We sell classroom science kits to a large school-supply chain, which reopens our prices every year. For next year's catalogue it wants a wooden crane arm that pupils build themselves and work by water between syringes.

1. Pupils of ten and over put it together from a kit, with no glue and no tools.
2. One motion is enough: the boom goes up and down. A pupil's thumb drives it, with 15 N in steady use and 20 N at most.
3. It carries 15 g at full reach with the base standing free on the desk.
4. The hook comes down to 40 mm over the desk or lower and rises to at least 200 mm. At its widest it reaches at least 90 mm in front of the base.
5. Pupils lift loads over a wall. With the boom right down, a block 75 mm high and 20 mm deep must still fit against the front of the base.
6. The boom follows the thumb at up to 40 degrees a second.
7. It stays where the thumb leaves it, loaded or empty, and stops by itself at both ends, even when pushed hard.
8. The pump is worked beside the crane, at least 40 mm clear of the base.
9. The base takes no more than 135 x 110 mm of desk. The kit weighs no more than 120 g dry and packs into a box of 230 x 140 x 45 mm inside.
10. It is used indoors with tap water, and some will drip.
11. We need 10,000 kits a year. This is a cheap product, and cost decides between designs that work.

Your shop has the usual means of a kit maker: wood routing, laser cutting, printing, small presses and packing benches, with moulders, turners, sheet-metal shops and wholesalers of standard parts within reach.

---

## What the thumb has to lift

Both pistons rub, by my estimate with 5 N together. A thumb at 15 N leaves 10 N at the boom, and at 20 N it leaves 15 N.

The load is small: 15 g is 0.15 N. The harder limits are tipping, lift height and the wall under the boom. There are three cases:

- **Work:** 15 g on the hook.
- **Held boom:** a pupil blocks the boom while another pushes with 20 N.
- **Tipping:** hook level with its pivot, base free.

## One cylinder, a mast and a cranked boom

| Choice | Taken | Weighed against it | Why the other loses |
|---|---|---|---|
| Fluid drive | two equal 5 ml syringes | crane syringe of twice the piston area | 5 ml gives 41 mm at the hand but 20.5 mm at the crane; the boom needs 31 mm |
| Boom | two legs with a 30° bend | straight from pivot to tip | with the hook at 40 mm, its underside is 68 mm high over the far edge of the wall, and 75 is asked |
| Plunger pivot | 47.5 mm from the boom pivot | 60 mm | the same stroke gives 45°, so the hook rises 143 mm at most, and 160 is asked; the rest would take a longer push and more water |
| Stock | 3 mm plywood | 4 mm | about 89 g of wood becomes 118 g, and the kit about 131 g |

The boom pivot stands 104.5 mm over the desk and the barrel pivot 48.5 mm. They are 56.8 mm apart. The hook's bowl is 185 mm from the boom pivot. Between pivots the cylinder measures 68.5 mm shut and 99.7 mm at the top, which turns the boom by 64°. The bowl travels from 30 to 225 mm over the desk.

## Force along the stroke

The cylinder's lever about the boom pivot is 39 mm at the bottom and 15.3 mm at the top. The top is the worst place:

- Load and boom: 0.15 N × 141 mm + 0.2 N × 64 mm = 34 N mm.
- Cylinder force: 34 / 15.3 = 2.2 N, or about 2.3 N with the plunger's own weight, against 10 N available.

With the boom held right down, 15 N × 39 mm less the boom's own weight puts about 3.3 N on the hook. Just ahead of the plunger pivot's lobe, two plates 21 mm deep carry 3.3 N × 112 mm over 441 mm³, which is under 1 MPa. The plywood's thickness is set by its joints and mass, not by the boom's strength.

Pressure at 20 N is 20 / 122 mm² = 0.16 MPa, or 1.6 bar.

## Stopping before the linkage goes straight

At 104.3 mm the two pivot arms would lie in line, and the boom could fall over backwards. The water prevents this. With the lift cylinder shut, the hand syringe holds 3.8 ml, or 31.2 mm of stroke. Its piston then meets its floor 4.6 mm before the straight line. Play in the pivots takes an estimated 2.7 mm of that at most. At the bottom, the crane piston meets its own floor.

This depends on the right fill. From about 4.0 ml the margin is smaller than the pivots' play, and on water alone a brisk push could throw the boom over. So a plywood stop bar lies across the uprights. The boom's top edges meet it 5° past the water's stop and 29° before the straight line, whatever the fill. It sits in halving notches like those at the tip, and the boom's edges rub it down into them.

At 20 N, with no drag at all, the boom turns against the bar with 20 N × 13 mm = 260 N mm, or 21 N at 12.5 mm from its pivot. Each upright takes half: 10.5 N × 5 mm over 10 mm³ is about 5 MPa in the wall behind its notch.

## Pivots without turned pins

The syringe ends sit in two plywood rockers. Their flat tabs, 6.5 x 3 mm, turn on their corners in 7.6 mm holes. The diagonal is 7.16 mm, so play is 0.4 mm.

The barrel's shoulder stands on its rocker and takes the thrust. The nozzle only centres it. The plunger's neck enters a keyhole in the other rocker across the diagonal of its ribs and locks by an eighth of a turn. A keeper disc above takes the pull.

The boom turns on two paper fasteners. A slot in each upright, leaning 32°, keeps the legs from turning and sets them nearly on edge to the thrust while the boom is raised. A turned pin would do the same work at more cost.

## Joints that pupils can press together

Barbed tabs snap through the upper deck. Each finger bends 0.3 mm under an estimated 6 N: 6 N × 10 mm / 1.45 mm³ gives about 41 MPa at its 1.7 mm root. That is near the strength of thin plywood along its face grain and above it across, so the cutting layout must run the grain along the fingers, and they must be snapped in trials before release. Slits 7 mm deep give it that length.

The lower tabs are plain and 2.8 mm long, so they end inside the 3 mm deck and it lies flat. With the boom held down, the rear barb of each upright sees about 5 N.

At the tip, halving notches 0.05 mm under the plywood's thickness hold the cross plate and hook. The load presses them home.

## Pieces, materials and processes

| Pieces | Material | Process | What it asks of the shape |
|---|---|---|---|
| Two decks, two side spacers, front spacer | plywood | laser | flat outlines; slots follow the batch's thickness |
| Two uprights, two boom plates | plywood | laser | each pair alike, with no left and right |
| Cross plate, hook, stop bar | plywood | laser | notches with 0.6 mm lead-ins |
| Two rockers, keeper | plywood | laser | thickness equal to the other pieces |
| Two paper fasteners, 10 x 17 mm | nickel-plated steel | bought | a slot and a round hole |
| Two 5 ml syringes, Luer slip | PP, rubber pistons | bought | rockers fit the nozzle and neck |
| Hose, 3.5 x 5 mm, 285 mm long | polyurethane | bought by the metre | a long hole in the upper deck |

At 10,000 kits a year, laser cutting needs no tools per piece, and one stock serves twelve different pieces. The slits are 0.4 to 1.2 mm wide, which a beam cuts easily and a routing cutter does not. Moulded joints would need a tool for each shape.

## The hose

The hose leaves the crane nozzle downward and to the rear, passes through a hole of 11 x 27 mm and runs out between the decks. The hole is long because the barrel rocks by 28°. There is no rear spacer in its way. Stretched over the nozzle up to the rocker, the hose also keeps the barrel in its seat.

At 40°/s near the bottom the piston moves 27 mm/s, or 3.3 ml/s. In the 2 mm nozzle that is about 1 m/s, with a velocity head near 0.5 kPa against the 82 kPa left after the drag.

## Building and refilling

1. Press the spacers into the lower deck and snap the upper deck on.
2. Hold the barrel rocker between the uprights and snap them in together. A bridge across each slot, off its middle, refuses a reversed mast.
3. Turn the plunger rocker and keeper onto the plunger's neck, then push the nozzle into the barrel rocker.
4. Put each boom plate onto its tab, swing it down and pin it.
5. Push the stop bar into the uprights from above. Push on the cross plate, then the hook.
6. Thread and fill the hose, bleed it, set 3.8 ml and push it onto the shut cylinder.

To refill, pull the hose off. To change the crane syringe, pull out the stop bar, straighten the fasteners and take the boom off.

## Check against the brief

| Need | Verdict |
|---|---|
| No glue, no tools | the joints ask for neither; the snap fingers' strength and the ease for ten-year-olds are to be tested |
| 15 N steady, 20 N at most | met on estimated drag: 2.3 N needed at the top, 10 N there |
| 15 g at full reach, free | met by calculation: tips near 38 g (4,100 g mm of crane / 107.5 mm) |
| Hook 40 to 200 mm | met: 30 to 225 mm |
| 90 mm in front | met: 107 mm at the widest |
| Wall 75 x 20 mm | met: 84 mm free at its far edge |
| 40°/s | flow allows it; smoothness to be tested |
| Stays where left | to be tested: 5 N of drag against 2.3 N |
| Stops at both ends | met by calculation: the pistons' floors, and the stop bar if the pump is overfilled |
| Pump 40 mm clear | met: over 100 mm as laid out |
| Base 135 x 110 mm | met: 119.5 x 97 mm |
| 120 g dry | met on an estimate of 102 g |
| Box | met: longest wooden piece 201 mm from end to end; four layers of wood and a syringe make 30 mm |
| Drips | to be tested: the plywood is bare |
| 10,000 a year, cheap | suited to the volume; not costed: laser time, bought parts and packing have still to be priced, and set against the other choices |

The main weakness is a stop bar left out. The crane lifts just as well without it, and an overfilled pump can then throw the boom over. This stays open until the leaflet is written: it must show the bar as a step of its own and give the fill of 3.8 ml. Tipping also limits the load long before the water does, so heavier loads need a hand on the base.

design.py (build123d, millimetres) builds the pieces and their assembly, and ends with product, the parts list, where each made piece names the folder of its shop programs. Its other words: bodies: what moves as one, the first standing still; joins: how the copies of a body hold; joints: a tree, each at 0 in the pose drawn; stops: copies that meet at the end of a range; loops: pins that close a linkage; couples: gears, screws, belts and cables; cables: drawn only; order: each copy with the way it comes from, and how far; show: about six seconds of the product at work; set: formed after fitting; tube: a soft hose that may be pinched shut; slings: cloth or cord fast to two bodies; in_place: wound, tied or threaded where it sits; carries: the load of its use; yearly: how many are made in a year; spec: the ratings, loads, sizes and flows of such a product; turn: leaves its place by turning; drives: what moves each axis; tools: tool points with their payload.

FILE: design.py
"""Plywood crane kit: a syringe lifts the boom, and a second syringe pumps the water to it."""

from math import acos, atan2, cos, degrees, pi, radians, sin, tan

from build123d import *


# Plywood and its fits
PLY = 3  # set to the measured thickness of each batch: every slot and notch follows it
SLOT_PLAY = 0.25  # across a tab
GRIP = 0.05  # a push fit, of notches and tabs
NOTCH = PLY - GRIP
LEAD_IN, LEAD_LENGTH = 0.6, 1.8  # at the mouth of a notch or keyhole
SIDE_PLAY = 0.5  # between boom and upright

# Tabs: a slit finger at each end
TAB_WIDTH = 15.5
FINGER = 3.1

# Snap tab, through the upper deck: each finger bends by its barb under 6 N, at 40 MPa
TAB_LENGTH = 2 * PLY
SNAP_SLIT_DEPTH = 7
STEM_ROOT, STEM_NECK = 1.7, 1.3
SLIT, SLIT_MOUTH = 0.6, 1.2  # wider than one pass of the beam, to give the finger room
BARB = 0.3
UNDERCUT = 0.15  # under a barb, so that the round left by the beam takes nothing off its ledge
BARB_PLAY = 0.25  # between its ledge and the deck
BARB_NOSE = 0.6  # the tip stands back by this, to find the slot

# Plug tab, in the lower deck: it ends inside its slot, so that the deck lies flat on the table
PLUG_LENGTH = PLY - 0.2
PLUG_GRIP = 0.1  # its two fingers spring by this between them
PLUG_NOSE = 0.3
PLUG_SLIT, PLUG_SLIT_DEPTH = 0.4, 5  # leaves a band of 6 between the slits of a spacer

# Base
DECK_WIDTH = 97
DECK_FRONT, DECK_REAR = -64.5, 55
DECK_BOW_RADIUS = 70
DECK_FRONT_RADIUS, DECK_REAR_RADIUS = 23, 22
DECK_GAP = 18
SPACER_Z = PLY + DECK_GAP / 2
UPPER_DECK_Z = SPACER_Z + DECK_GAP / 2
DECK_TOP = UPPER_DECK_Z + PLY
MIDDLE_HOLE = 17
HOSE_HOLE_WIDTH, HOSE_HOLE_LENGTH = 11, 27  # the hose swings in it as the barrel rocks
HOSE_HOLE_Y = 36.5
SIDE_SPACER_LENGTH = 59
SIDE_SPACER_X = 41
SIDE_TAB_PITCH = 30.5
SIDE_SLOTS = [(x * SIDE_SPACER_X, y * SIDE_TAB_PITCH / 2) for x, y in ((-1, 1), (1, 1), (1, -1), (-1, -1))]
FRONT_SPACER_LENGTH = 27
FRONT_SPACER_Y = -54

# Upright: places are (y, height over the deck), outlines (y, height, corner radius)
UPRIGHT_X = 23.5
FOOT_TAB_WIDTH = 46
LAND_LENGTH, LAND_PITCH = 3, 26  # two tight lands in its slots keep an upright from leaning
PILOT_LENGTH, PILOT_TIP, PILOT_ROOT = 3, 18, 34  # finds the slot first, and its flanks lead into the lands
KEY_Y, KEY_WIDTH = 4, 3  # a bridge across the slot, off its middle: the mast goes in one way only
KEY_PLAY = 0.5
BOOM_PIVOT = (13, 80.5)
BARREL_PIVOT = (22.5, 24.5)
BARREL_LOBE_RADIUS = 13.5
UPRIGHT_OUTLINE = [(26, 0, 0), (31.5, 1.5, 3), (33.5, 8.5, 5), (24.5, 43.5, 60),
                   (26, 95, 8), (23.4, 102.6, 2.5), (0.1, 92.2, 17), (-30, 10, 15), (-29, 0, 4.5)]
WINDOW_OUTLINE = [(18, 22.5, 0), (14.5, 64, 6), (8, 71.5, 5.5), (-3, 57.5, 40), (-12, 24, 9), (1.5, 21.5, 10)]

# Boom: its pivot is the origin, and the rear leg points to -X
BOOM_X = UPRIGHT_X - PLY - SIDE_PLAY
BOOM_DEPTH = 21
REAR_LEG, FRONT_LEG = 95, 91.5
BOOM_BEND = 30
BOOM_BEND_RADIUS = 6
PLUNGER_PIVOT = (-46, -12)
PLUNGER_LOBE_RADIUS = 11.5
BOOM_RISE = 46  # of the rear leg, as the crane stands

# Stop bar: it lies across the uprights, whose top edges are square to its notches
STOP_RISE = 66  # of the rear leg, when its top edge meets the bar
STOP_AT = 16  # mouth of the notches, along that edge from the boom's pivot
STOP_WIDTH, STOP_HEIGHT, STOP_RADIUS = 58, 13, 2
STOP_PROUD = 3  # over the uprights
STOP_LAP = (STOP_HEIGHT - STOP_PROUD) / 2  # depth of each halving notch

# Tip: the origin lies on the top edge of the cross plate
CROSS_AT = 86  # along the front leg
CROSS_WIDTH, CROSS_HEIGHT = 51, 21
CROSS_TOP_RADIUS, CROSS_BOTTOM_RADIUS = 4.5, 3
CROSS_PROUD = 5  # over the boom
BOOM_LAP = (CROSS_HEIGHT - CROSS_PROUD) / 2  # depth of each halving notch
HEAD_FRONT, HEAD_REAR = -21, 8
HEAD_TOP, HEAD_BOTTOM = 4, -14.5
HEAD_RADIUS = 4.5
CROSS_LAP = 5  # the hook's notch in the cross plate
HOOK_LAP = -HEAD_BOTTOM - CROSS_LAP
HOOK_CENTRE = (-14, -27)
HOOK_OUTER, HOOK_INNER = 8, 4.2
HOOK_OUTER_ARC, HOOK_INNER_ARC = 190, 200  # of the bowl, up to the point
SHANK_FRONT, SHANK_REAR = -17.3, -13.1
SHANK_BOTTOM = -16
THROAT = (-14.4, -20)
THROAT_RADIUS = 6
HOOK_POINT = (-11, -21)
HOOK_POINT_RADIUS = 0.5

# Rockers: flat journals that turn on their corners in round holes, with 0.4 of play
PIVOT_HOLE = 7.6
JOURNAL = 6.5
JOURNAL_PROUD = 5
JOURNAL_CHAMFER = 0.4
ROCKER_DISC = 25
BARREL_ARM, PLUNGER_ARM = 11, 9.5
ROCKER_END_PLAY = 0.5
NOZZLE_GRIP = 0.1  # on the root of the crane barrel's nozzle
KEYHOLE_THROAT = 5.9  # passes the plunger's neck only across its diagonal
KEYHOLE_GRIP = 0.1  # on the edges of the neck's four ribs
KEYHOLE_TURN = 45  # of the neck against the throat, to take it out
KEEPER_TURN = 15

# Paper fastener 10 x 17
FASTENER_HEAD, FASTENER_DOME = 10, 2
LEG_LENGTH, LEG_WIDTH, LEG_THICKNESS = 17, 3, 0.4
FASTENER_GRIP = 2 * PLY + SIDE_PLAY + 0.2
FASTENER_SLOT = (3.3, 1.1)  # in the upright: it keeps the legs from turning
FASTENER_EYE = 2.2  # in the middle of that slot, where the beam starts
FASTENER_LEAN = 32  # of that slot from upright, so that the legs take the thrust on edge
FASTENER_HOLE = 3.5  # in the boom plate, which turns on the legs

# Two like syringes, 5 ml to ISO 7886-1: the barrel's floor is the origin, and it opens to +Z
BARREL_D, BORE, BARREL_LENGTH = 13.8, 12.45, 56
BARREL_FLOOR, SHOULDER_RADIUS = 1.5, 0.8
CONE = 0.7  # depth of the floor's cone, and height of the piston's
BEAD_BORE, BEAD_WIDTH, BEAD_AT = 11.8, 1.2, 2  # a ring inside the mouth catches the plunger's guide disc
LUER_TIP, LUER_LENGTH, LUER_TAPER, LUER_BORE = 4, 9, 0.06, 2  # Luer slip nozzle to ISO 80369-7
LUER_ROOT = LUER_TIP + LUER_TAPER * LUER_LENGTH
NOZZLE_TIP = -BARREL_FLOOR - LUER_LENGTH
FLANGE_THICKNESS = 1.2
FLANGE = [(13.5, -5, 4), (13.5, 5, 4), (0, 9.5, 12)]  # half of its corners: x, y, radius
FLANGE_RIM_WIDTH, FLANGE_RIM_HEIGHT = 1.2, 0.6
PISTON_LENGTH, PISTON_LIP, PISTON_GROOVE, PISTON_WAIST = 6, 1.2, 1.2, 11.6
BUTTON_HEAD, BUTTON_STEM, BUTTON_STEP = 7, 4.5, 1.5  # carries the piston
RIB_SPAN, NECK_SPAN, RIB = 11.6, 7, 1
GUIDE_DISC = 12.1
PAD_D, PAD_THICKNESS, PAD_RADIUS = 16, 1.2, 0.4
PLUNGER_LENGTH = 77  # from the piston's front lip to the top of the pad
PLUNGER_NECK = 13  # from there to the shoulder of the ribs
MILLILITRE = 1000 / (pi * BORE**2 / 4)  # of stroke
MILLILITRES, TICKS_PER_ML = 5, 5
TICK_WIDTH, TICK_DEPTH = 0.3, 0.1
TICK_ARC, LONG_TICK_ARC = 35, 55
SCALE_AT = 125  # degrees round the barrel, where the ticks begin
CRANE_BARREL_TURN, HAND_PLUNGER_TURN = -8, 60
FLOOR_OVER_PIVOT = PLY / 2 + BARREL_FLOOR  # the crane barrel's shoulder stands on its rocker

# The water sets the top of the stroke: the hand piston meets its floor 34 degrees before the linkage is straight.
# With more water than this, the stop bar catches the boom 29 degrees before that line.
FILL_ML = 3.8

# The hand syringe lies on the table, on its shoulder and its flange
HAND_AT = (147.5, -88.5, 7)
HAND_HEADING, HAND_TILT = -21, 2

# Hose
HOSE_D, HOSE_BORE = 5, 3.5
HOSE_ON_CRANE = LUER_LENGTH - PLY - 0.2  # pushed up to the rocker, it traps the barrel there
HOSE_ON_HAND = 8.5
HOSE_STRETCHED = 5.8  # outside, over a nozzle
HOSE_FLARE = 1  # each side of the nozzle's tip
HOSE_IN_BASE = [(-1.5, 36.5, 26), (5.5, 45.5, 12.5), (23, 49, 6), (44, 46, 5.6)]
HOSE_ON_TABLE = [(90, 38.5), (111, 27.5), (133, 7.5), (149, -25)]
HOSE_FALLING, HOSE_RISING = (67, 43.5, 3.5), (154, -56, 4.5)
HOSE_ROUTE = [*HOSE_IN_BASE, HOSE_FALLING, *[(x, y, HOSE_D / 2 + 0.2) for x, y in HOSE_ON_TABLE], HOSE_RISING]
HOSE_STEPS = 40  # between its sections
WATER_COLUMN = 1.5

# Ratings
THUMB, THUMB_PEAK = 15, 20  # N
SEAL_DRAG = 5  # N, of both pistons
PEAK_BAR = round(10 * THUMB_PEAK / (pi * BORE**2 / 4), 1)
PAYLOAD_KG = 0.015  # standing free; more with a hand on the base

# The linkage as it stands: A is the boom's pivot, B the barrel's, C the plunger's
A = Vector(0, BOOM_PIVOT[0], DECK_TOP + BOOM_PIVOT[1])
B = Vector(0, BARREL_PIVOT[0], DECK_TOP + BARREL_PIVOT[1])
C = A + Vector(0, *PLUNGER_PIVOT).rotate(Axis.X, -BOOM_RISE)
AB, AC, BC = (A - B).length, (A - C).length, (B - C).length
CYLINDER_LEAN = degrees(atan2(B.Y - C.Y, C.Z - B.Z))
CLOSED = FLOOR_OVER_PIVOT + PLUNGER_LENGTH - PLUNGER_NECK + PLY / 2  # B to C with the piston on the floor


def opening(length):
    """The angle at A for a cylinder of this length."""
    return degrees(acos((AB**2 + AC**2 - length**2) / (2 * AB * AC)))


STROKE_IN = BC - CLOSED
STROKE_OUT = FILL_ML * MILLILITRE - STROKE_IN  # the water that is left in the hand syringe
BOOM_LOWER, BOOM_RAISE = opening(BC) - opening(CLOSED), opening(BC + STROKE_OUT) - opening(BC)
LEAST_LEVER = AB * AC * sin(radians(opening(BC + STROKE_OUT))) / (BC + STROKE_OUT)  # of the cylinder about A, at the top

# Where the groups stand
SIDEWAYS = Plane.YZ.location  # a flat piece stands along the crane
MID_PLY = Pos(0, 0, -PLY / 2)
KNEE = Location((-REAR_LEG, 0), BOOM_BEND)  # on the boom plate; from here the front leg points to -X
BOOM = Pos(A) * SIDEWAYS * Rot(0, 0, -BOOM_RISE)
TIP = BOOM * KNEE * Pos(-CROSS_AT, BOOM_DEPTH / 2 + CROSS_PROUD)
STOP_SEAT = Location(BOOM_PIVOT, 90 - STOP_RISE) * Pos((BOOM_DEPTH + PLY) / 2, STOP_AT)  # on the upright: the mouth of its notch
STOP = Pos(0, 0, DECK_TOP) * SIDEWAYS * STOP_SEAT * Pos(0, STOP_PROUD)  # on the top edge of the stop bar
FASTENER = Pos(A) * SIDEWAYS * Rot(0, 0, FASTENER_LEAN)
CYLINDER = Pos(B) * Rot(CYLINDER_LEAN, 0, 0)
CRANE_SYRINGE = CYLINDER * Pos(0, 0, FLOOR_OVER_PIVOT)
HAND_SYRINGE = Pos(HAND_AT) * Rot(0, 0, HAND_HEADING) * Rot(90 - HAND_TILT, 0, 0)


def point(place, x=0, y=0, z=0):
    """A point of a group, in the product."""
    return tuple((place * Pos(x, y, z)).position)


def way(place, x=0, y=0, z=0):
    """A direction of a group, in the product."""
    return tuple(Vector(point(place, x, y, z)) - place.position)


def polar(length, angle, start):
    return start[0] + length * cos(radians(angle)), start[1] + length * sin(radians(angle))


def rounded_outline(corners):
    """A polygon whose corners (x, y, radius) are rounded."""
    with BuildSketch() as outline:
        with BuildLine():
            Polyline(*[corner[:2] for corner in corners], close=True)
        make_face()
        for x, y, radius in corners:
            if radius:
                fillet(outline.vertices().sort_by_distance((x, y, 0))[0], radius)
    return outline.sketch


def snap_tab(width):
    """A barbed tab that rises from the X axis."""
    half, ledge = width / 2, PLY + BARB_PLAY
    crest = half - GRIP / 2 + BARB
    with BuildSketch() as tab:
        with BuildLine():
            flank = Polyline((half - BARB_NOSE, TAB_LENGTH), (0, TAB_LENGTH), (0, 0), (half, 0), (half - UNDERCUT, ledge), (crest, ledge))
            TangentArc(flank @ 1, flank @ 0, tangent=(0, 1))
        make_face()
        mirror(about=Plane.YZ)
    return tab.sketch


def snap_slits(width):
    """The four slits that free a snap tab's fingers; the inner ones step round the heads inside the deck."""
    half = width / 2
    root, neck, head = half - STEM_ROOT, half - STEM_NECK, half - FINGER
    with BuildSketch() as slits:
        Polygon((root - SLIT, -SNAP_SLIT_DEPTH), (root, -SNAP_SLIT_DEPTH), (neck, PLY / 2), (head, PLY), (head, TAB_LENGTH),
                (head - SLIT_MOUTH, TAB_LENGTH), (head - SLIT_MOUTH, PLY - SLIT), (neck - SLIT_MOUTH, PLY / 2 - SLIT), align=None)
        with Locations((half, -SNAP_SLIT_DEPTH)):
            Rectangle(SLIT, SNAP_SLIT_DEPTH, align=Align.MIN)
        mirror(about=Plane.YZ)
    return slits.sketch


def plug_tab():
    """A plain tab that hangs from the X axis."""
    half = TAB_WIDTH / 2
    with BuildSketch() as tab:
        Polygon((0, 0), (0, -PLUG_LENGTH), (half - PLUG_NOSE, -PLUG_LENGTH), (half, -PLUG_LENGTH + 3 * PLUG_NOSE), (half, 0), align=None)
        mirror(about=Plane.YZ)
    return tab.sketch


def plug_slits():
    """The four slits that free a plug tab's fingers."""
    with BuildSketch() as slits:
        with Locations((TAB_WIDTH / 2 - FINGER, PLUG_SLIT_DEPTH)):
            Rectangle(PLUG_SLIT, PLUG_SLIT_DEPTH + PLUG_LENGTH, align=Align.MAX)
        with Locations((TAB_WIDTH / 2, 0)):
            Rectangle(PLUG_SLIT, PLUG_SLIT_DEPTH, align=Align.MIN)
        mirror(about=Plane.YZ)
    return slits.sketch


def notch(depth):
    """A tight halving notch that runs down from an edge on the X axis."""
    half = NOTCH / 2
    with BuildSketch() as cut:
        Polygon((-half - LEAD_IN, 0), (-half, -LEAD_LENGTH), (-half, -depth),
                (half, -depth), (half, -LEAD_LENGTH), (half + LEAD_IN, 0), align=None)
    return cut.sketch


def keyhole():
    """A tight seat for the plunger's neck, open to +X."""
    half, rim = KEYHOLE_THROAT / 2, ROCKER_DISC / 2
    flare = rim - LEAD_LENGTH
    with BuildSketch() as cut:
        Polygon((0, -half), (flare, -half), (rim, -half - LEAD_IN), (rim, half + LEAD_IN), (flare, half), (0, half), align=None)
        Circle((NECK_SPAN - KEYHOLE_GRIP) / 2)
    return cut.sketch


def deck_blank(grip):
    """The outline that both decks share, with the slots for the spacers, shorter than their tabs by grip."""
    with BuildSketch() as deck:
        with Locations((0, DECK_FRONT + DECK_BOW_RADIUS)):
            Circle(DECK_BOW_RADIUS)
            Rectangle(2 * DECK_BOW_RADIUS, DECK_BOW_RADIUS, align=(Align.CENTER, Align.MIN))
        with Locations((0, DECK_REAR)):
            Rectangle(DECK_WIDTH, 2 * DECK_BOW_RADIUS, align=(Align.CENTER, Align.MAX), mode=Mode.INTERSECT)
        fillet(deck.vertices().group_by(Axis.Y)[0], DECK_FRONT_RADIUS)
        fillet(deck.vertices().group_by(Axis.Y)[-1], DECK_REAR_RADIUS)
        with Locations(*SIDE_SLOTS):
            Rectangle(PLY + SLOT_PLAY, TAB_WIDTH - grip, mode=Mode.SUBTRACT)
        with Locations((0, FRONT_SPACER_Y)):
            Rectangle(TAB_WIDTH - grip, PLY + SLOT_PLAY, mode=Mode.SUBTRACT)
    return deck.sketch


def make_lower_deck():
    blank = deck_blank(PLUG_GRIP)
    with BuildPart() as deck:
        extrude(blank, PLY)
    return deck.part


def make_upper_deck():
    blank = deck_blank(GRIP)
    with BuildSketch() as foot_slot:
        Rectangle(PLY + SLOT_PLAY, FOOT_TAB_WIDTH - GRIP)
        with GridLocations(NOTCH + PLY, LAND_PITCH, 2, 2):
            Rectangle(PLY, LAND_LENGTH, mode=Mode.SUBTRACT)
        with Locations((0, KEY_Y)):
            Rectangle(2 * PLY, KEY_WIDTH, mode=Mode.SUBTRACT)
    with BuildPart() as deck:
        with BuildSketch():
            add(blank)
            with Locations((-UPRIGHT_X, 0), (UPRIGHT_X, 0)):
                add(foot_slot.sketch, mode=Mode.SUBTRACT)
            Circle(MIDDLE_HOLE / 2, mode=Mode.SUBTRACT)
            with Locations((0, HOSE_HOLE_Y)):
                SlotOverall(HOSE_HOLE_LENGTH, HOSE_HOLE_WIDTH, rotation=90, mode=Mode.SUBTRACT)
        extrude(amount=PLY)
    return deck.part


def spacer(length, tabs_at):
    """A wall between the decks, with snap tabs up and plug tabs down."""
    edges = ((DECK_GAP / 2, snap_tab(TAB_WIDTH), snap_slits(TAB_WIDTH)), (-DECK_GAP / 2, plug_tab(), plug_slits()))
    with BuildPart() as wall:
        with BuildSketch():
            Rectangle(length, DECK_GAP)
            for y, tab, slits in edges:
                with Locations(*[(x, y) for x in tabs_at]):
                    add(tab)
                    add(slits, mode=Mode.SUBTRACT)
        extrude(amount=PLY)
    return wall.part


def make_side_spacer():
    return spacer(SIDE_SPACER_LENGTH, (-SIDE_TAB_PITCH / 2, SIDE_TAB_PITCH / 2))


def make_front_spacer():
    return spacer(FRONT_SPACER_LENGTH, (0,))


def make_upright():
    outline, window = rounded_outline(UPRIGHT_OUTLINE), rounded_outline(WINDOW_OUTLINE)
    tab, slits = snap_tab(FOOT_TAB_WIDTH), snap_slits(FOOT_TAB_WIDTH)
    lap = notch(STOP_LAP)
    with BuildPart() as upright:
        with BuildSketch():
            add(outline)
            add(window, mode=Mode.SUBTRACT)
            with Locations(BARREL_PIVOT):
                Circle(BARREL_LOBE_RADIUS)
                Circle(PIVOT_HOLE / 2, mode=Mode.SUBTRACT)
            with Locations(BOOM_PIVOT):
                Rectangle(*FASTENER_SLOT, rotation=90 + FASTENER_LEAN, mode=Mode.SUBTRACT)
                Circle(FASTENER_EYE / 2, mode=Mode.SUBTRACT)
            with Locations(STOP_SEAT):
                add(lap, mode=Mode.SUBTRACT)
            add(tab, rotation=180)
            add(slits, rotation=180, mode=Mode.SUBTRACT)
            Polygon((-PILOT_ROOT / 2, -TAB_LENGTH), (-PILOT_TIP / 2, -TAB_LENGTH - PILOT_LENGTH),
                    (PILOT_TIP / 2, -TAB_LENGTH - PILOT_LENGTH), (PILOT_ROOT / 2, -TAB_LENGTH), align=None)
            with Locations((KEY_Y, 0)):
                Rectangle(KEY_WIDTH + 2 * KEY_PLAY, TAB_LENGTH + PILOT_LENGTH, align=(Align.CENTER, Align.MAX), mode=Mode.SUBTRACT)
        extrude(amount=PLY)
    return upright.part


def make_boom_plate():
    half = BOOM_DEPTH / 2
    mitre = half * tan(radians(BOOM_BEND / 2))
    outer_knee, inner_knee = (-REAR_LEG - mitre, half), (-REAR_LEG + mitre, -half)
    tip = polar(-FRONT_LEG, BOOM_BEND, (-REAR_LEG, 0))
    tip_top, tip_bottom = polar(half, BOOM_BEND + 90, tip), polar(half, BOOM_BEND - 90, tip)
    lap = notch(BOOM_LAP)
    with BuildPart() as plate:
        with BuildSketch() as side:
            with BuildLine():
                Polyline((0, half), outer_knee, tip_top)
                ThreePointArc(tip_top, polar(-half, BOOM_BEND, tip), tip_bottom)
                Polyline(tip_bottom, inner_knee, (0, -half))
                ThreePointArc((0, -half), (half, 0), (0, half))
            make_face()
            fillet(side.vertices().sort_by_distance((*outer_knee, 0))[0], BOOM_BEND_RADIUS)
            with Locations(PLUNGER_PIVOT):
                Circle(PLUNGER_LOBE_RADIUS)
                Circle(PIVOT_HOLE / 2, mode=Mode.SUBTRACT)
            Circle(FASTENER_HOLE / 2, mode=Mode.SUBTRACT)
            with Locations(KNEE * Pos(-CROSS_AT, half)):
                add(lap, mode=Mode.SUBTRACT)
        extrude(amount=PLY)
    return plate.part


def make_stop_bar():
    """It catches the boom's top edges when the pump is overfilled."""
    lap = notch(STOP_LAP)
    with BuildPart() as bar:
        with BuildSketch() as side:
            Rectangle(STOP_WIDTH, STOP_HEIGHT, align=(Align.CENTER, Align.MAX))
            fillet(side.vertices(), STOP_RADIUS)
            with Locations((-UPRIGHT_X, -STOP_HEIGHT), (UPRIGHT_X, -STOP_HEIGHT)):
                add(lap, rotation=180, mode=Mode.SUBTRACT)
        extrude(amount=PLY)
    return bar.part


def make_cross_plate():
    boom_lap, hook_lap = notch(BOOM_LAP), notch(CROSS_LAP)
    with BuildPart() as plate:
        with BuildSketch() as side:
            Rectangle(CROSS_WIDTH, CROSS_HEIGHT, align=(Align.CENTER, Align.MAX))
            fillet(side.vertices().group_by(Axis.Y)[-1], CROSS_TOP_RADIUS)
            fillet(side.vertices().group_by(Axis.Y)[0], CROSS_BOTTOM_RADIUS)
            add(hook_lap, mode=Mode.SUBTRACT)
            with Locations((-BOOM_X, -CROSS_HEIGHT), (BOOM_X, -CROSS_HEIGHT)):
                add(boom_lap, rotation=180, mode=Mode.SUBTRACT)
        extrude(amount=PLY)
    return plate.part


def make_hook():
    lap = notch(HOOK_LAP)
    head = rounded_outline([(HEAD_FRONT, HEAD_BOTTOM, HEAD_RADIUS), (HEAD_REAR, HEAD_BOTTOM, HEAD_RADIUS),
                            (HEAD_REAR, HEAD_TOP, HEAD_RADIUS), (HEAD_FRONT, HEAD_TOP, HEAD_RADIUS)])
    with BuildPart() as hook:
        with BuildSketch() as side:
            with BuildLine():
                outer = CenterArc(HOOK_CENTRE, HOOK_OUTER, -HOOK_OUTER_ARC, HOOK_OUTER_ARC)
                inner = CenterArc(HOOK_CENTRE, HOOK_INNER, -HOOK_INNER_ARC, HOOK_INNER_ARC)
                TangentArc(outer @ 0, (SHANK_FRONT, SHANK_BOTTOM), tangent=-(outer % 0))
                Polyline((SHANK_FRONT, SHANK_BOTTOM), (SHANK_FRONT, 0), (SHANK_REAR, 0), (SHANK_REAR, SHANK_BOTTOM))
                RadiusArc(THROAT, (SHANK_REAR, SHANK_BOTTOM), -THROAT_RADIUS)
                TangentArc(inner @ 0, THROAT, tangent=-(inner % 0))
                TangentArc(inner @ 1, HOOK_POINT, tangent=inner % 1)
                TangentArc(outer @ 1, HOOK_POINT, tangent=outer % 1)
            make_face()
            fillet(side.vertices().sort_by_distance((*HOOK_POINT, 0))[0], HOOK_POINT_RADIUS)
            add(head)
            with Locations((0, HEAD_BOTTOM)):
                add(lap, rotation=180, mode=Mode.SUBTRACT)
        extrude(amount=PLY)
    return hook.part


def rocker_blank(plate_x, arm):
    """A disc with two arms, whose journals pass through the plates at +-plate_x."""
    with BuildSketch() as rocker:
        Rectangle(2 * (plate_x + JOURNAL_PROUD) + PLY, JOURNAL)
        chamfer(rocker.vertices(), JOURNAL_CHAMFER)
        Rectangle(2 * (plate_x - ROCKER_END_PLAY) - PLY, arm)
        Circle(ROCKER_DISC / 2)
    return rocker.sketch


def make_barrel_rocker():
    """The barrel's shoulder pushes on it, and the nozzle passes through."""
    blank = rocker_blank(UPRIGHT_X, BARREL_ARM)
    with BuildPart() as rocker:
        with BuildSketch():
            add(blank)
            Circle((LUER_ROOT - NOZZLE_GRIP) / 2, mode=Mode.SUBTRACT)
        extrude(amount=PLY)
    return rocker.part


def make_plunger_rocker():
    """The shoulders of the plunger's ribs push under it."""
    blank, seat = rocker_blank(BOOM_X, PLUNGER_ARM), keyhole()
    with BuildPart() as rocker:
        with BuildSketch():
            add(blank)
            add(seat, rotation=90, mode=Mode.SUBTRACT)  # opens to the rear
        extrude(amount=PLY)
    return rocker.part


def make_keeper():
    """Tight on the plunger's neck, it pulls the rocker down; should it slip, the thumb pad catches it."""
    seat = keyhole()
    with BuildPart() as keeper:
        with BuildSketch():
            Circle(ROCKER_DISC / 2)
            add(seat, mode=Mode.SUBTRACT)
        extrude(amount=PLY)
    return keeper.part


def make_paper_fastener():
    """With its legs spread, which sets the boom's side play; the head bears on z = 0."""
    rim = (FASTENER_HEAD / 2, LEG_THICKNESS)
    with BuildPart() as fastener:
        with BuildSketch(Plane.XZ):
            with BuildLine():
                Polyline((0, FASTENER_DOME), (0, 0), (FASTENER_HEAD / 2, 0), rim)
                TangentArc((0, FASTENER_DOME), rim, tangent=(1, 0))
            make_face()
        revolve(axis=Axis.Z)
        with BuildSketch():
            Rectangle(2 * LEG_THICKNESS, LEG_WIDTH)
        extrude(amount=-FASTENER_GRIP)
        with BuildSketch(Plane.XY.offset(-FASTENER_GRIP)):
            SlotOverall(2 * (LEG_LENGTH - FASTENER_GRIP), LEG_WIDTH)
        extrude(amount=-LEG_THICKNESS)
    return fastener.part


def make_barrel():
    """With its nozzle, retaining ring, scale and rimmed flange."""
    flange = rounded_outline(FLANGE + [(-x, -y, radius) for x, y, radius in FLANGE])
    bead = BARREL_LENGTH - BEAD_AT
    with BuildPart() as barrel:
        with BuildSketch(Plane.XZ) as section:
            Polygon((LUER_BORE / 2, NOZZLE_TIP), (LUER_TIP / 2, NOZZLE_TIP), (LUER_ROOT / 2, -BARREL_FLOOR),
                    (BARREL_D / 2, -BARREL_FLOOR), (BARREL_D / 2, BARREL_LENGTH), (BORE / 2, BARREL_LENGTH),
                    (BORE / 2, bead + BEAD_WIDTH / 2), (BEAD_BORE / 2, bead), (BORE / 2, bead - BEAD_WIDTH / 2),
                    (BORE / 2, 0), (LUER_BORE / 2, -CONE), align=None)
            fillet(section.vertices().sort_by_distance((BARREL_D / 2, -BARREL_FLOOR, 0))[0], SHOULDER_RADIUS)
        revolve(axis=Axis.Z)
        for arc, step in ((TICK_ARC, 1), (LONG_TICK_ARC, TICKS_PER_ML)):
            ticks = range(0, MILLILITRES * TICKS_PER_ML + 1, step)
            with BuildSketch(Plane.XZ.rotated((0, 0, SCALE_AT - arc))):
                with Locations(*[(BARREL_D / 2, tick * MILLILITRE / TICKS_PER_ML) for tick in ticks]):
                    Rectangle(2 * TICK_DEPTH, TICK_WIDTH)
            revolve(axis=Axis.Z, revolution_arc=arc, mode=Mode.SUBTRACT)
        with BuildSketch(Plane.XY.offset(BARREL_LENGTH)):
            add(flange)
            Circle(BORE / 2, mode=Mode.SUBTRACT)
        extrude(amount=-FLANGE_THICKNESS)
        with BuildSketch(Plane.XY.offset(BARREL_LENGTH)):
            add(flange)
            offset(amount=-FLANGE_RIM_WIDTH, mode=Mode.SUBTRACT)
        extrude(amount=FLANGE_RIM_HEIGHT)
    return barrel.part


def button():
    """Half the section of the button on the plunger's end."""
    with BuildSketch() as section:
        with Locations((0, PISTON_LENGTH)):
            Rectangle(BUTTON_STEM / 2, BUTTON_STEP, align=(Align.MIN, Align.MAX))
        with Locations((0, PISTON_LENGTH - BUTTON_STEP)):
            Rectangle(BUTTON_HEAD / 2, BUTTON_STEP, align=(Align.MIN, Align.MAX))
    return section.sketch


def make_piston():
    """Three sealing lips, as squeezed in the bore; the front one begins at z = 0."""
    socket = button()
    with BuildPart() as piston:
        with BuildSketch(Plane.XZ):
            Polygon((0, -CONE), (LUER_BORE / 2, -CONE), (BORE / 2, 0), (BORE / 2, PISTON_LENGTH), (0, PISTON_LENGTH), align=None)
            with Locations((PISTON_WAIST / 2, PISTON_LIP), (PISTON_WAIST / 2, PISTON_LENGTH - PISTON_LIP - PISTON_GROOVE)):
                Rectangle(BORE - PISTON_WAIST, PISTON_GROOVE, align=Align.MIN, mode=Mode.SUBTRACT)
            add(socket, mode=Mode.SUBTRACT)
        revolve(axis=Axis.Z)
    return piston.part


def make_plunger():
    """Four ribs between the piston's seat and the thumb pad, with the piston's origin."""
    head = button()
    with BuildPart() as stem:
        with BuildSketch(Plane.XZ):
            add(head)
            with Locations((0, PISTON_LENGTH)):
                Rectangle(GUIDE_DISC / 2, RIB, align=Align.MIN)
            with Locations((0, PLUNGER_LENGTH)):
                Rectangle(PAD_D / 2, PAD_THICKNESS, align=(Align.MIN, Align.MAX))
        revolve(axis=Axis.Z)
        for span, top in ((RIB_SPAN, PLUNGER_LENGTH - PLUNGER_NECK), (NECK_SPAN, PLUNGER_LENGTH - PAD_THICKNESS)):
            with BuildSketch(Plane.XY.offset(PISTON_LENGTH)):
                Rectangle(span, RIB)
                Rectangle(RIB, span)
                Circle(span / 2, mode=Mode.INTERSECT)
            extrude(amount=top - PISTON_LENGTH)
        fillet(stem.edges().group_by(Axis.Z)[-1], PAD_RADIUS)
    return stem.part


def make_hose():
    """As it lies, stretched over the crane's nozzle at one end and the hand syringe's at the other."""
    syringes = (CRANE_SYRINGE, HAND_SYRINGE)
    start, end = (point(place, z=NOZZLE_TIP - HOSE_FLARE) for place in syringes)
    with BuildPart() as hose:
        with BuildLine():
            route = Spline(start, *HOSE_ROUTE, end, tangents=(way(CRANE_SYRINGE, z=-1), way(HAND_SYRINGE, z=1)), tangent_scalars=(1, 1))
        steps = [k / HOSE_STEPS for k in range(HOSE_STEPS + 1)]
        stations = [Plane(route @ u, x_dir=(route % u).cross(Axis.Z.direction), z_dir=route % u) for u in steps]
        for diameter, mode in ((HOSE_D, Mode.ADD), (HOSE_BORE, Mode.SUBTRACT)):
            with BuildSketch(*stations):
                Circle(diameter / 2)
            loft(mode=mode)
        for place, on in zip(syringes, (HOSE_ON_CRANE, HOSE_ON_HAND)):
            with BuildSketch(Plane(place * Pos(0, 0, NOZZLE_TIP) * Rot(90, 0, 0))):
                Polygon((HOSE_BORE / 2, -HOSE_FLARE), (HOSE_D / 2, -HOSE_FLARE), (HOSE_STRETCHED / 2, HOSE_FLARE), (HOSE_STRETCHED / 2, on),
                        ((LUER_TIP + LUER_TAPER * on - GRIP) / 2, on), ((LUER_TIP - GRIP) / 2, 0), align=None)
            revolve(axis=Axis(point(place), way(place, z=1)))
    return hose.part


if __name__ == "__main__":
    side_spacer, upright, boom_plate = make_side_spacer(), make_upright(), make_boom_plate()
    fastener, barrel, plunger, piston = make_paper_fastener(), make_barrel(), make_plunger(), make_piston()
    head_x = UPRIGHT_X + PLY / 2
    assembly = Compound(children=[
        Location() * make_lower_deck(),  # Lower deck-1
        Location((0, 0, UPPER_DECK_Z)) * make_upper_deck(),  # Upper deck-1
        Location((SIDE_SPACER_X, 0, SPACER_Z)) * SIDEWAYS * MID_PLY * side_spacer,  # Side spacer-1
        Location((-SIDE_SPACER_X, 0, SPACER_Z)) * SIDEWAYS * MID_PLY * side_spacer,  # Side spacer-2
        Location((0, FRONT_SPACER_Y, SPACER_Z), (90, 0, 0)) * MID_PLY * make_front_spacer(),  # Front spacer-1
        Location((UPRIGHT_X, 0, DECK_TOP)) * SIDEWAYS * MID_PLY * upright,  # Upright-1
        Location((-UPRIGHT_X, 0, DECK_TOP)) * SIDEWAYS * MID_PLY * upright,  # Upright-2
        Location((head_x, 0, 0)) * FASTENER * fastener,  # Paper fastener-1
        Location((-head_x, 0, 0)) * FASTENER * Rot(180, 0, 0) * fastener,  # Paper fastener-2
        Location((BOOM_X, 0, 0)) * BOOM * MID_PLY * boom_plate,  # Boom plate-1
        Location((-BOOM_X, 0, 0)) * BOOM * MID_PLY * boom_plate,  # Boom plate-2
        STOP * Rot(0, 90, 0) * MID_PLY * make_stop_bar(),  # Stop bar-1
        TIP * Rot(0, 90, 0) * MID_PLY * make_cross_plate(),  # Cross plate-1
        TIP * MID_PLY * make_hook(),  # Hook-1
        CYLINDER * MID_PLY * make_barrel_rocker(),  # Barrel rocker-1
        CRANE_SYRINGE * Rot(0, 0, CRANE_BARREL_TURN) * barrel,  # Crane barrel-1
        CRANE_SYRINGE * Pos(0, 0, STROKE_IN) * plunger,  # Crane plunger-1
        CRANE_SYRINGE * Pos(0, 0, STROKE_IN) * piston,  # Crane piston-1
        CYLINDER * Pos(0, 0, BC) * MID_PLY * make_plunger_rocker(),  # Plunger rocker-1
        CYLINDER * Location((0, 0, BC + PLY / 2), KEEPER_TURN) * make_keeper(),  # Keeper-1
        HAND_SYRINGE * barrel,  # Hand barrel-1
        HAND_SYRINGE * Location((0, 0, STROKE_OUT), HAND_PLUNGER_TURN) * plunger,  # Hand plunger-1
        HAND_SYRINGE * Pos(0, 0, STROKE_OUT) * piston,  # Hand piston-1
        Location() * make_hose(),  # Hose-1
    ])

WOODEN = ["Lower deck", "Upper deck", "Side spacer", "Front spacer", "Upright", "Boom plate",
          "Stop bar", "Cross plate", "Hook", "Barrel rocker", "Plunger rocker", "Keeper"]
SPACERS = ["Side spacer-1", "Side spacer-2", "Front spacer-1"]
CYLINDER_UNIT = "lift cylinder: three-part syringe 5 ml, Luer slip"
PUMP_UNIT = "hand pump: three-part syringe 5 ml, Luer slip"
UP_CYLINDER = way(CYLINDER, z=1)
UNLOCKED = CYLINDER * Rot(0, 0, KEYHOLE_TURN)
HEEL_UP = {"at": C, "axis": [1, 0, 0], "angle": 50}

product = {
    "name": "Plywood syringe crane",
    "yearly": 10000,
    "pieces": {
        **{name: {"folder": name.lower().replace(" ", "_"), "material": "plywood", "finish": "plywood"} for name in WOODEN},
        "Paper fastener": {"bought": "paper fastener 10 x 17, nickel-plated", "material": "steel DC01", "finish": "chrome",
                           "grams": 0.6, "set": True},
        "Crane barrel": {"bought": CYLINDER_UNIT, "material": "PP", "finish": "clear"},
        "Crane plunger": {"bought": CYLINDER_UNIT, "material": "PP", "finish": "white plastic"},
        "Crane piston": {"bought": CYLINDER_UNIT, "material": "rubber", "finish": "black rubber"},
        "Hand barrel": {"bought": PUMP_UNIT, "material": "PP", "finish": "clear"},
        "Hand plunger": {"bought": PUMP_UNIT, "material": "PP", "finish": "white plastic"},
        "Hand piston": {"bought": PUMP_UNIT, "material": "rubber", "finish": "black rubber"},
        "Hose": {"bought": "polyurethane hose 3.5 x 5, 285 long", "material": "TPU", "finish": "#1c7ad6 plastic", "tube": HOSE_D},
    },
    "bodies": {
        # The hand barrel lies loose on the table or in the hand, and only the hose ties it to the base
        "base": ["Lower deck-1", "Upper deck-1", *SPACERS, "Upright-1", "Upright-2", "Stop bar-1", "Paper fastener-1", "Paper fastener-2", "Hose-1", "Hand barrel-1"],
        "boom": ["Boom plate-1", "Boom plate-2", "Cross plate-1", "Hook-1"],
        "barrel": ["Crane barrel-1", "Barrel rocker-1"],
        "plunger": ["Crane plunger-1", "Crane piston-1", "Plunger rocker-1", "Keeper-1"],
        "hand plunger": ["Hand plunger-1", "Hand piston-1"],
    },
    "joins": [
        *[[wall, "Lower deck-1", "press"] for wall in SPACERS],
        *[[wall, "Upper deck-1", "snap"] for wall in SPACERS],
        ["Upright-1", "Upper deck-1", "snap"],
        ["Upright-2", "Upper deck-1", "snap"],
        # Halving joints too: the boom's edges rub the bar down into them
        ["Stop bar-1", "Upright-1", "press"],
        ["Stop bar-1", "Upright-2", "press"],
        # Three plain halving joints, pushed together; the load on the hook presses them home
        ["Cross plate-1", "Boom plate-1", "press"],
        ["Cross plate-1", "Boom plate-2", "press"],
        ["Hook-1", "Cross plate-1", "press"],
        ["Barrel rocker-1", "Crane barrel-1", "press"],  # the nozzle only centres it: the shoulder takes the thrust, and the hose a pull
        # Rocker and keeper are bayonets: an eighth of a turn, or a twelfth for the keeper, shuts the neck in and wedges its ribs in the seat
        ["Plunger rocker-1", "Crane plunger-1", "press"],
        ["Keeper-1", "Crane plunger-1", "press"],
        ["Hose-1", "Hand barrel-1", "press"],  # its other end is pushed onto the crane barrel in the same way
    ],
    "joints": [
        {"name": "boom", "type": "hinge", "on": "base", "moves": "boom", "at": A, "axis": [-1, 0, 0], "range": [-BOOM_LOWER, BOOM_RAISE]},
        {"name": "rocker", "type": "hinge", "on": "base", "moves": "barrel", "at": B, "axis": [1, 0, 0]},
        {"name": "ram", "type": "slide", "on": "barrel", "moves": "plunger", "at": C, "axis": UP_CYLINDER, "range": [-STROKE_IN, STROKE_OUT]},
        {"name": "pump", "type": "slide", "on": "base", "moves": "hand plunger", "at": HAND_AT, "axis": way(HAND_SYRINGE, z=-1),
         "range": [-STROKE_IN, STROKE_OUT]},
    ],
    "loops": [{"between": ["plunger", "boom"], "at": C, "axis": [1, 0, 0]}],
    "stops": [
        {"joint": "ram", "at": -STROKE_IN, "between": ["Crane piston-1", "Crane barrel-1"]},
        {"joint": "pump", "at": STROKE_OUT, "between": ["Hand piston-1", "Hand barrel-1"]},
    ],
    "couples": [{"follows": "ram", "drive": "pump", "ratio": 1, "cable": True}],
    # Nothing is electric. The one supply is the hand syringe: water at about 1 bar, 1.6 at most, through the hose to the lift cylinder.
    "cables": [{"d": WATER_COLUMN, "finish": "clear", "through": [
        ["plunger", point(CRANE_SYRINGE, z=STROKE_IN - CONE), way(CRANE_SYRINGE, z=-1)],
        ["barrel", point(CRANE_SYRINGE, z=NOZZLE_TIP), way(CRANE_SYRINGE, z=-1)],
        *[["base", place] for place in HOSE_ROUTE],
        ["base", point(HAND_SYRINGE, z=NOZZLE_TIP), way(HAND_SYRINGE, z=1)],
        ["hand plunger", point(HAND_SYRINGE, z=STROKE_OUT - CONE), way(HAND_SYRINGE, z=1)],
    ]}],
    "slings": [["Hose-1", "base", "barrel"]],
    # There is no brake: the drag of the pistons holds the boom against 0.9 N empty and 2.3 N loaded.
    # The torques are those at the top, where the lever arm is shortest.
    "drives": [{"joint": "boom", "by": ["Crane barrel-1", "Crane plunger-1"],
                "rated": (THUMB - SEAL_DRAG) * LEAST_LEVER / 1000, "peak": (THUMB_PEAK - SEAL_DRAG) * LEAST_LEVER / 1000, "speed": 40}],
    "tools": [{"on": "Hook-1", "at": point(TIP, HOOK_CENTRE[0], HOOK_CENTRE[1] - HOOK_INNER), "payload_kg": PAYLOAD_KG}],
    "carries": [{"on": ["Hook-1"], "newtons": 10 * PAYLOAD_KG}],
    "order": [
        {"put": ["Lower deck-1"]},
        {"put": SPACERS, "from": [0, 0, 1], "travel": 12},
        {"put": ["Upper deck-1"], "from": [0, 0, 1], "travel": 12},
        # One grip across both uprights holds the rocker between them
        {"group": "mast", "steps": [
            {"put": ["Upright-2"]},
            {"put": ["Barrel rocker-1"], "from": [1, 0, 0], "travel": 15},
            {"put": ["Upright-1"], "from": [1, 0, 0], "travel": 15},
        ]},
        {"put": ["@mast"], "from": [0, 0, 1], "travel": 15},
        {"group": "cylinder", "steps": [
            {"put": ["Crane barrel-1", "Crane plunger-1", "Crane piston-1"]},
            {"put": ["Plunger rocker-1"], "turn": {"at": C, "axis": UP_CYLINDER, "angle": KEYHOLE_TURN}, "from": way(UNLOCKED, y=-1), "travel": 25},
            {"put": ["Keeper-1"], "turn": {"at": C, "axis": UP_CYLINDER, "angle": KEYHOLE_TURN - KEEPER_TURN}, "from": way(UNLOCKED, x=-1), "travel": 25},
        ]},
        {"put": ["@cylinder"], "from": UP_CYLINDER, "travel": 80},
        # Each boom plate goes onto its journal heel up, swings down beside its upright and is pinned before the next piece comes
        {"put": ["Boom plate-1"], "turn": HEEL_UP, "from": [1, 0, 0], "travel": 15},
        {"put": ["Paper fastener-1"], "from": [1, 0, 0], "travel": 25},
        {"put": ["Boom plate-2"], "turn": HEEL_UP, "from": [-1, 0, 0], "travel": 15},
        {"put": ["Paper fastener-2"], "from": [-1, 0, 0], "travel": 25},
        {"put": ["Stop bar-1"], "from": way(STOP, y=1), "travel": 20},
        {"put": ["Cross plate-1"], "from": way(TIP, y=1), "travel": 20},
        {"put": ["Hook-1"], "from": way(TIP, y=1), "travel": 20},
        {"put": ["Hose-1"], "in_place": "threaded"},
        # Hose and hand syringe are filled, bled and set to 3.8 ml before the hose goes onto the shut lift cylinder
        {"put": ["Hand barrel-1", "Hand plunger-1", "Hand piston-1"], "from": way(HAND_SYRINGE, z=1), "travel": 15},
    ],
    "show": [
        {"move": {"pump": -STROKE_IN}, "seconds": 2},
        {"move": {"pump": STROKE_OUT}, "seconds": 3},
        {"move": {"pump": 0}, "seconds": 1},
    ],
    "spec": {
        "grams": 102,
        "work": [{"drive": "pump", "by": "finger", "out": "boom", "travel": BOOM_LOWER + BOOM_RAISE,
                  "newtons": round(10 * PAYLOAD_KG * (REAR_LEG + FRONT_LEG))}],
        "loads": [{"in": "Crane barrel-1", "bar": PEAK_BAR}, {"in": "Hand barrel-1", "bar": PEAK_BAR}],
        "flows": [{"of": "water", "bar": PEAK_BAR, "in": point(HAND_SYRINGE, z=STROKE_OUT / 2),
                   "out": point(CRANE_SYRINGE, z=STROKE_IN / 2), "bore": WATER_COLUMN}],
    },
}
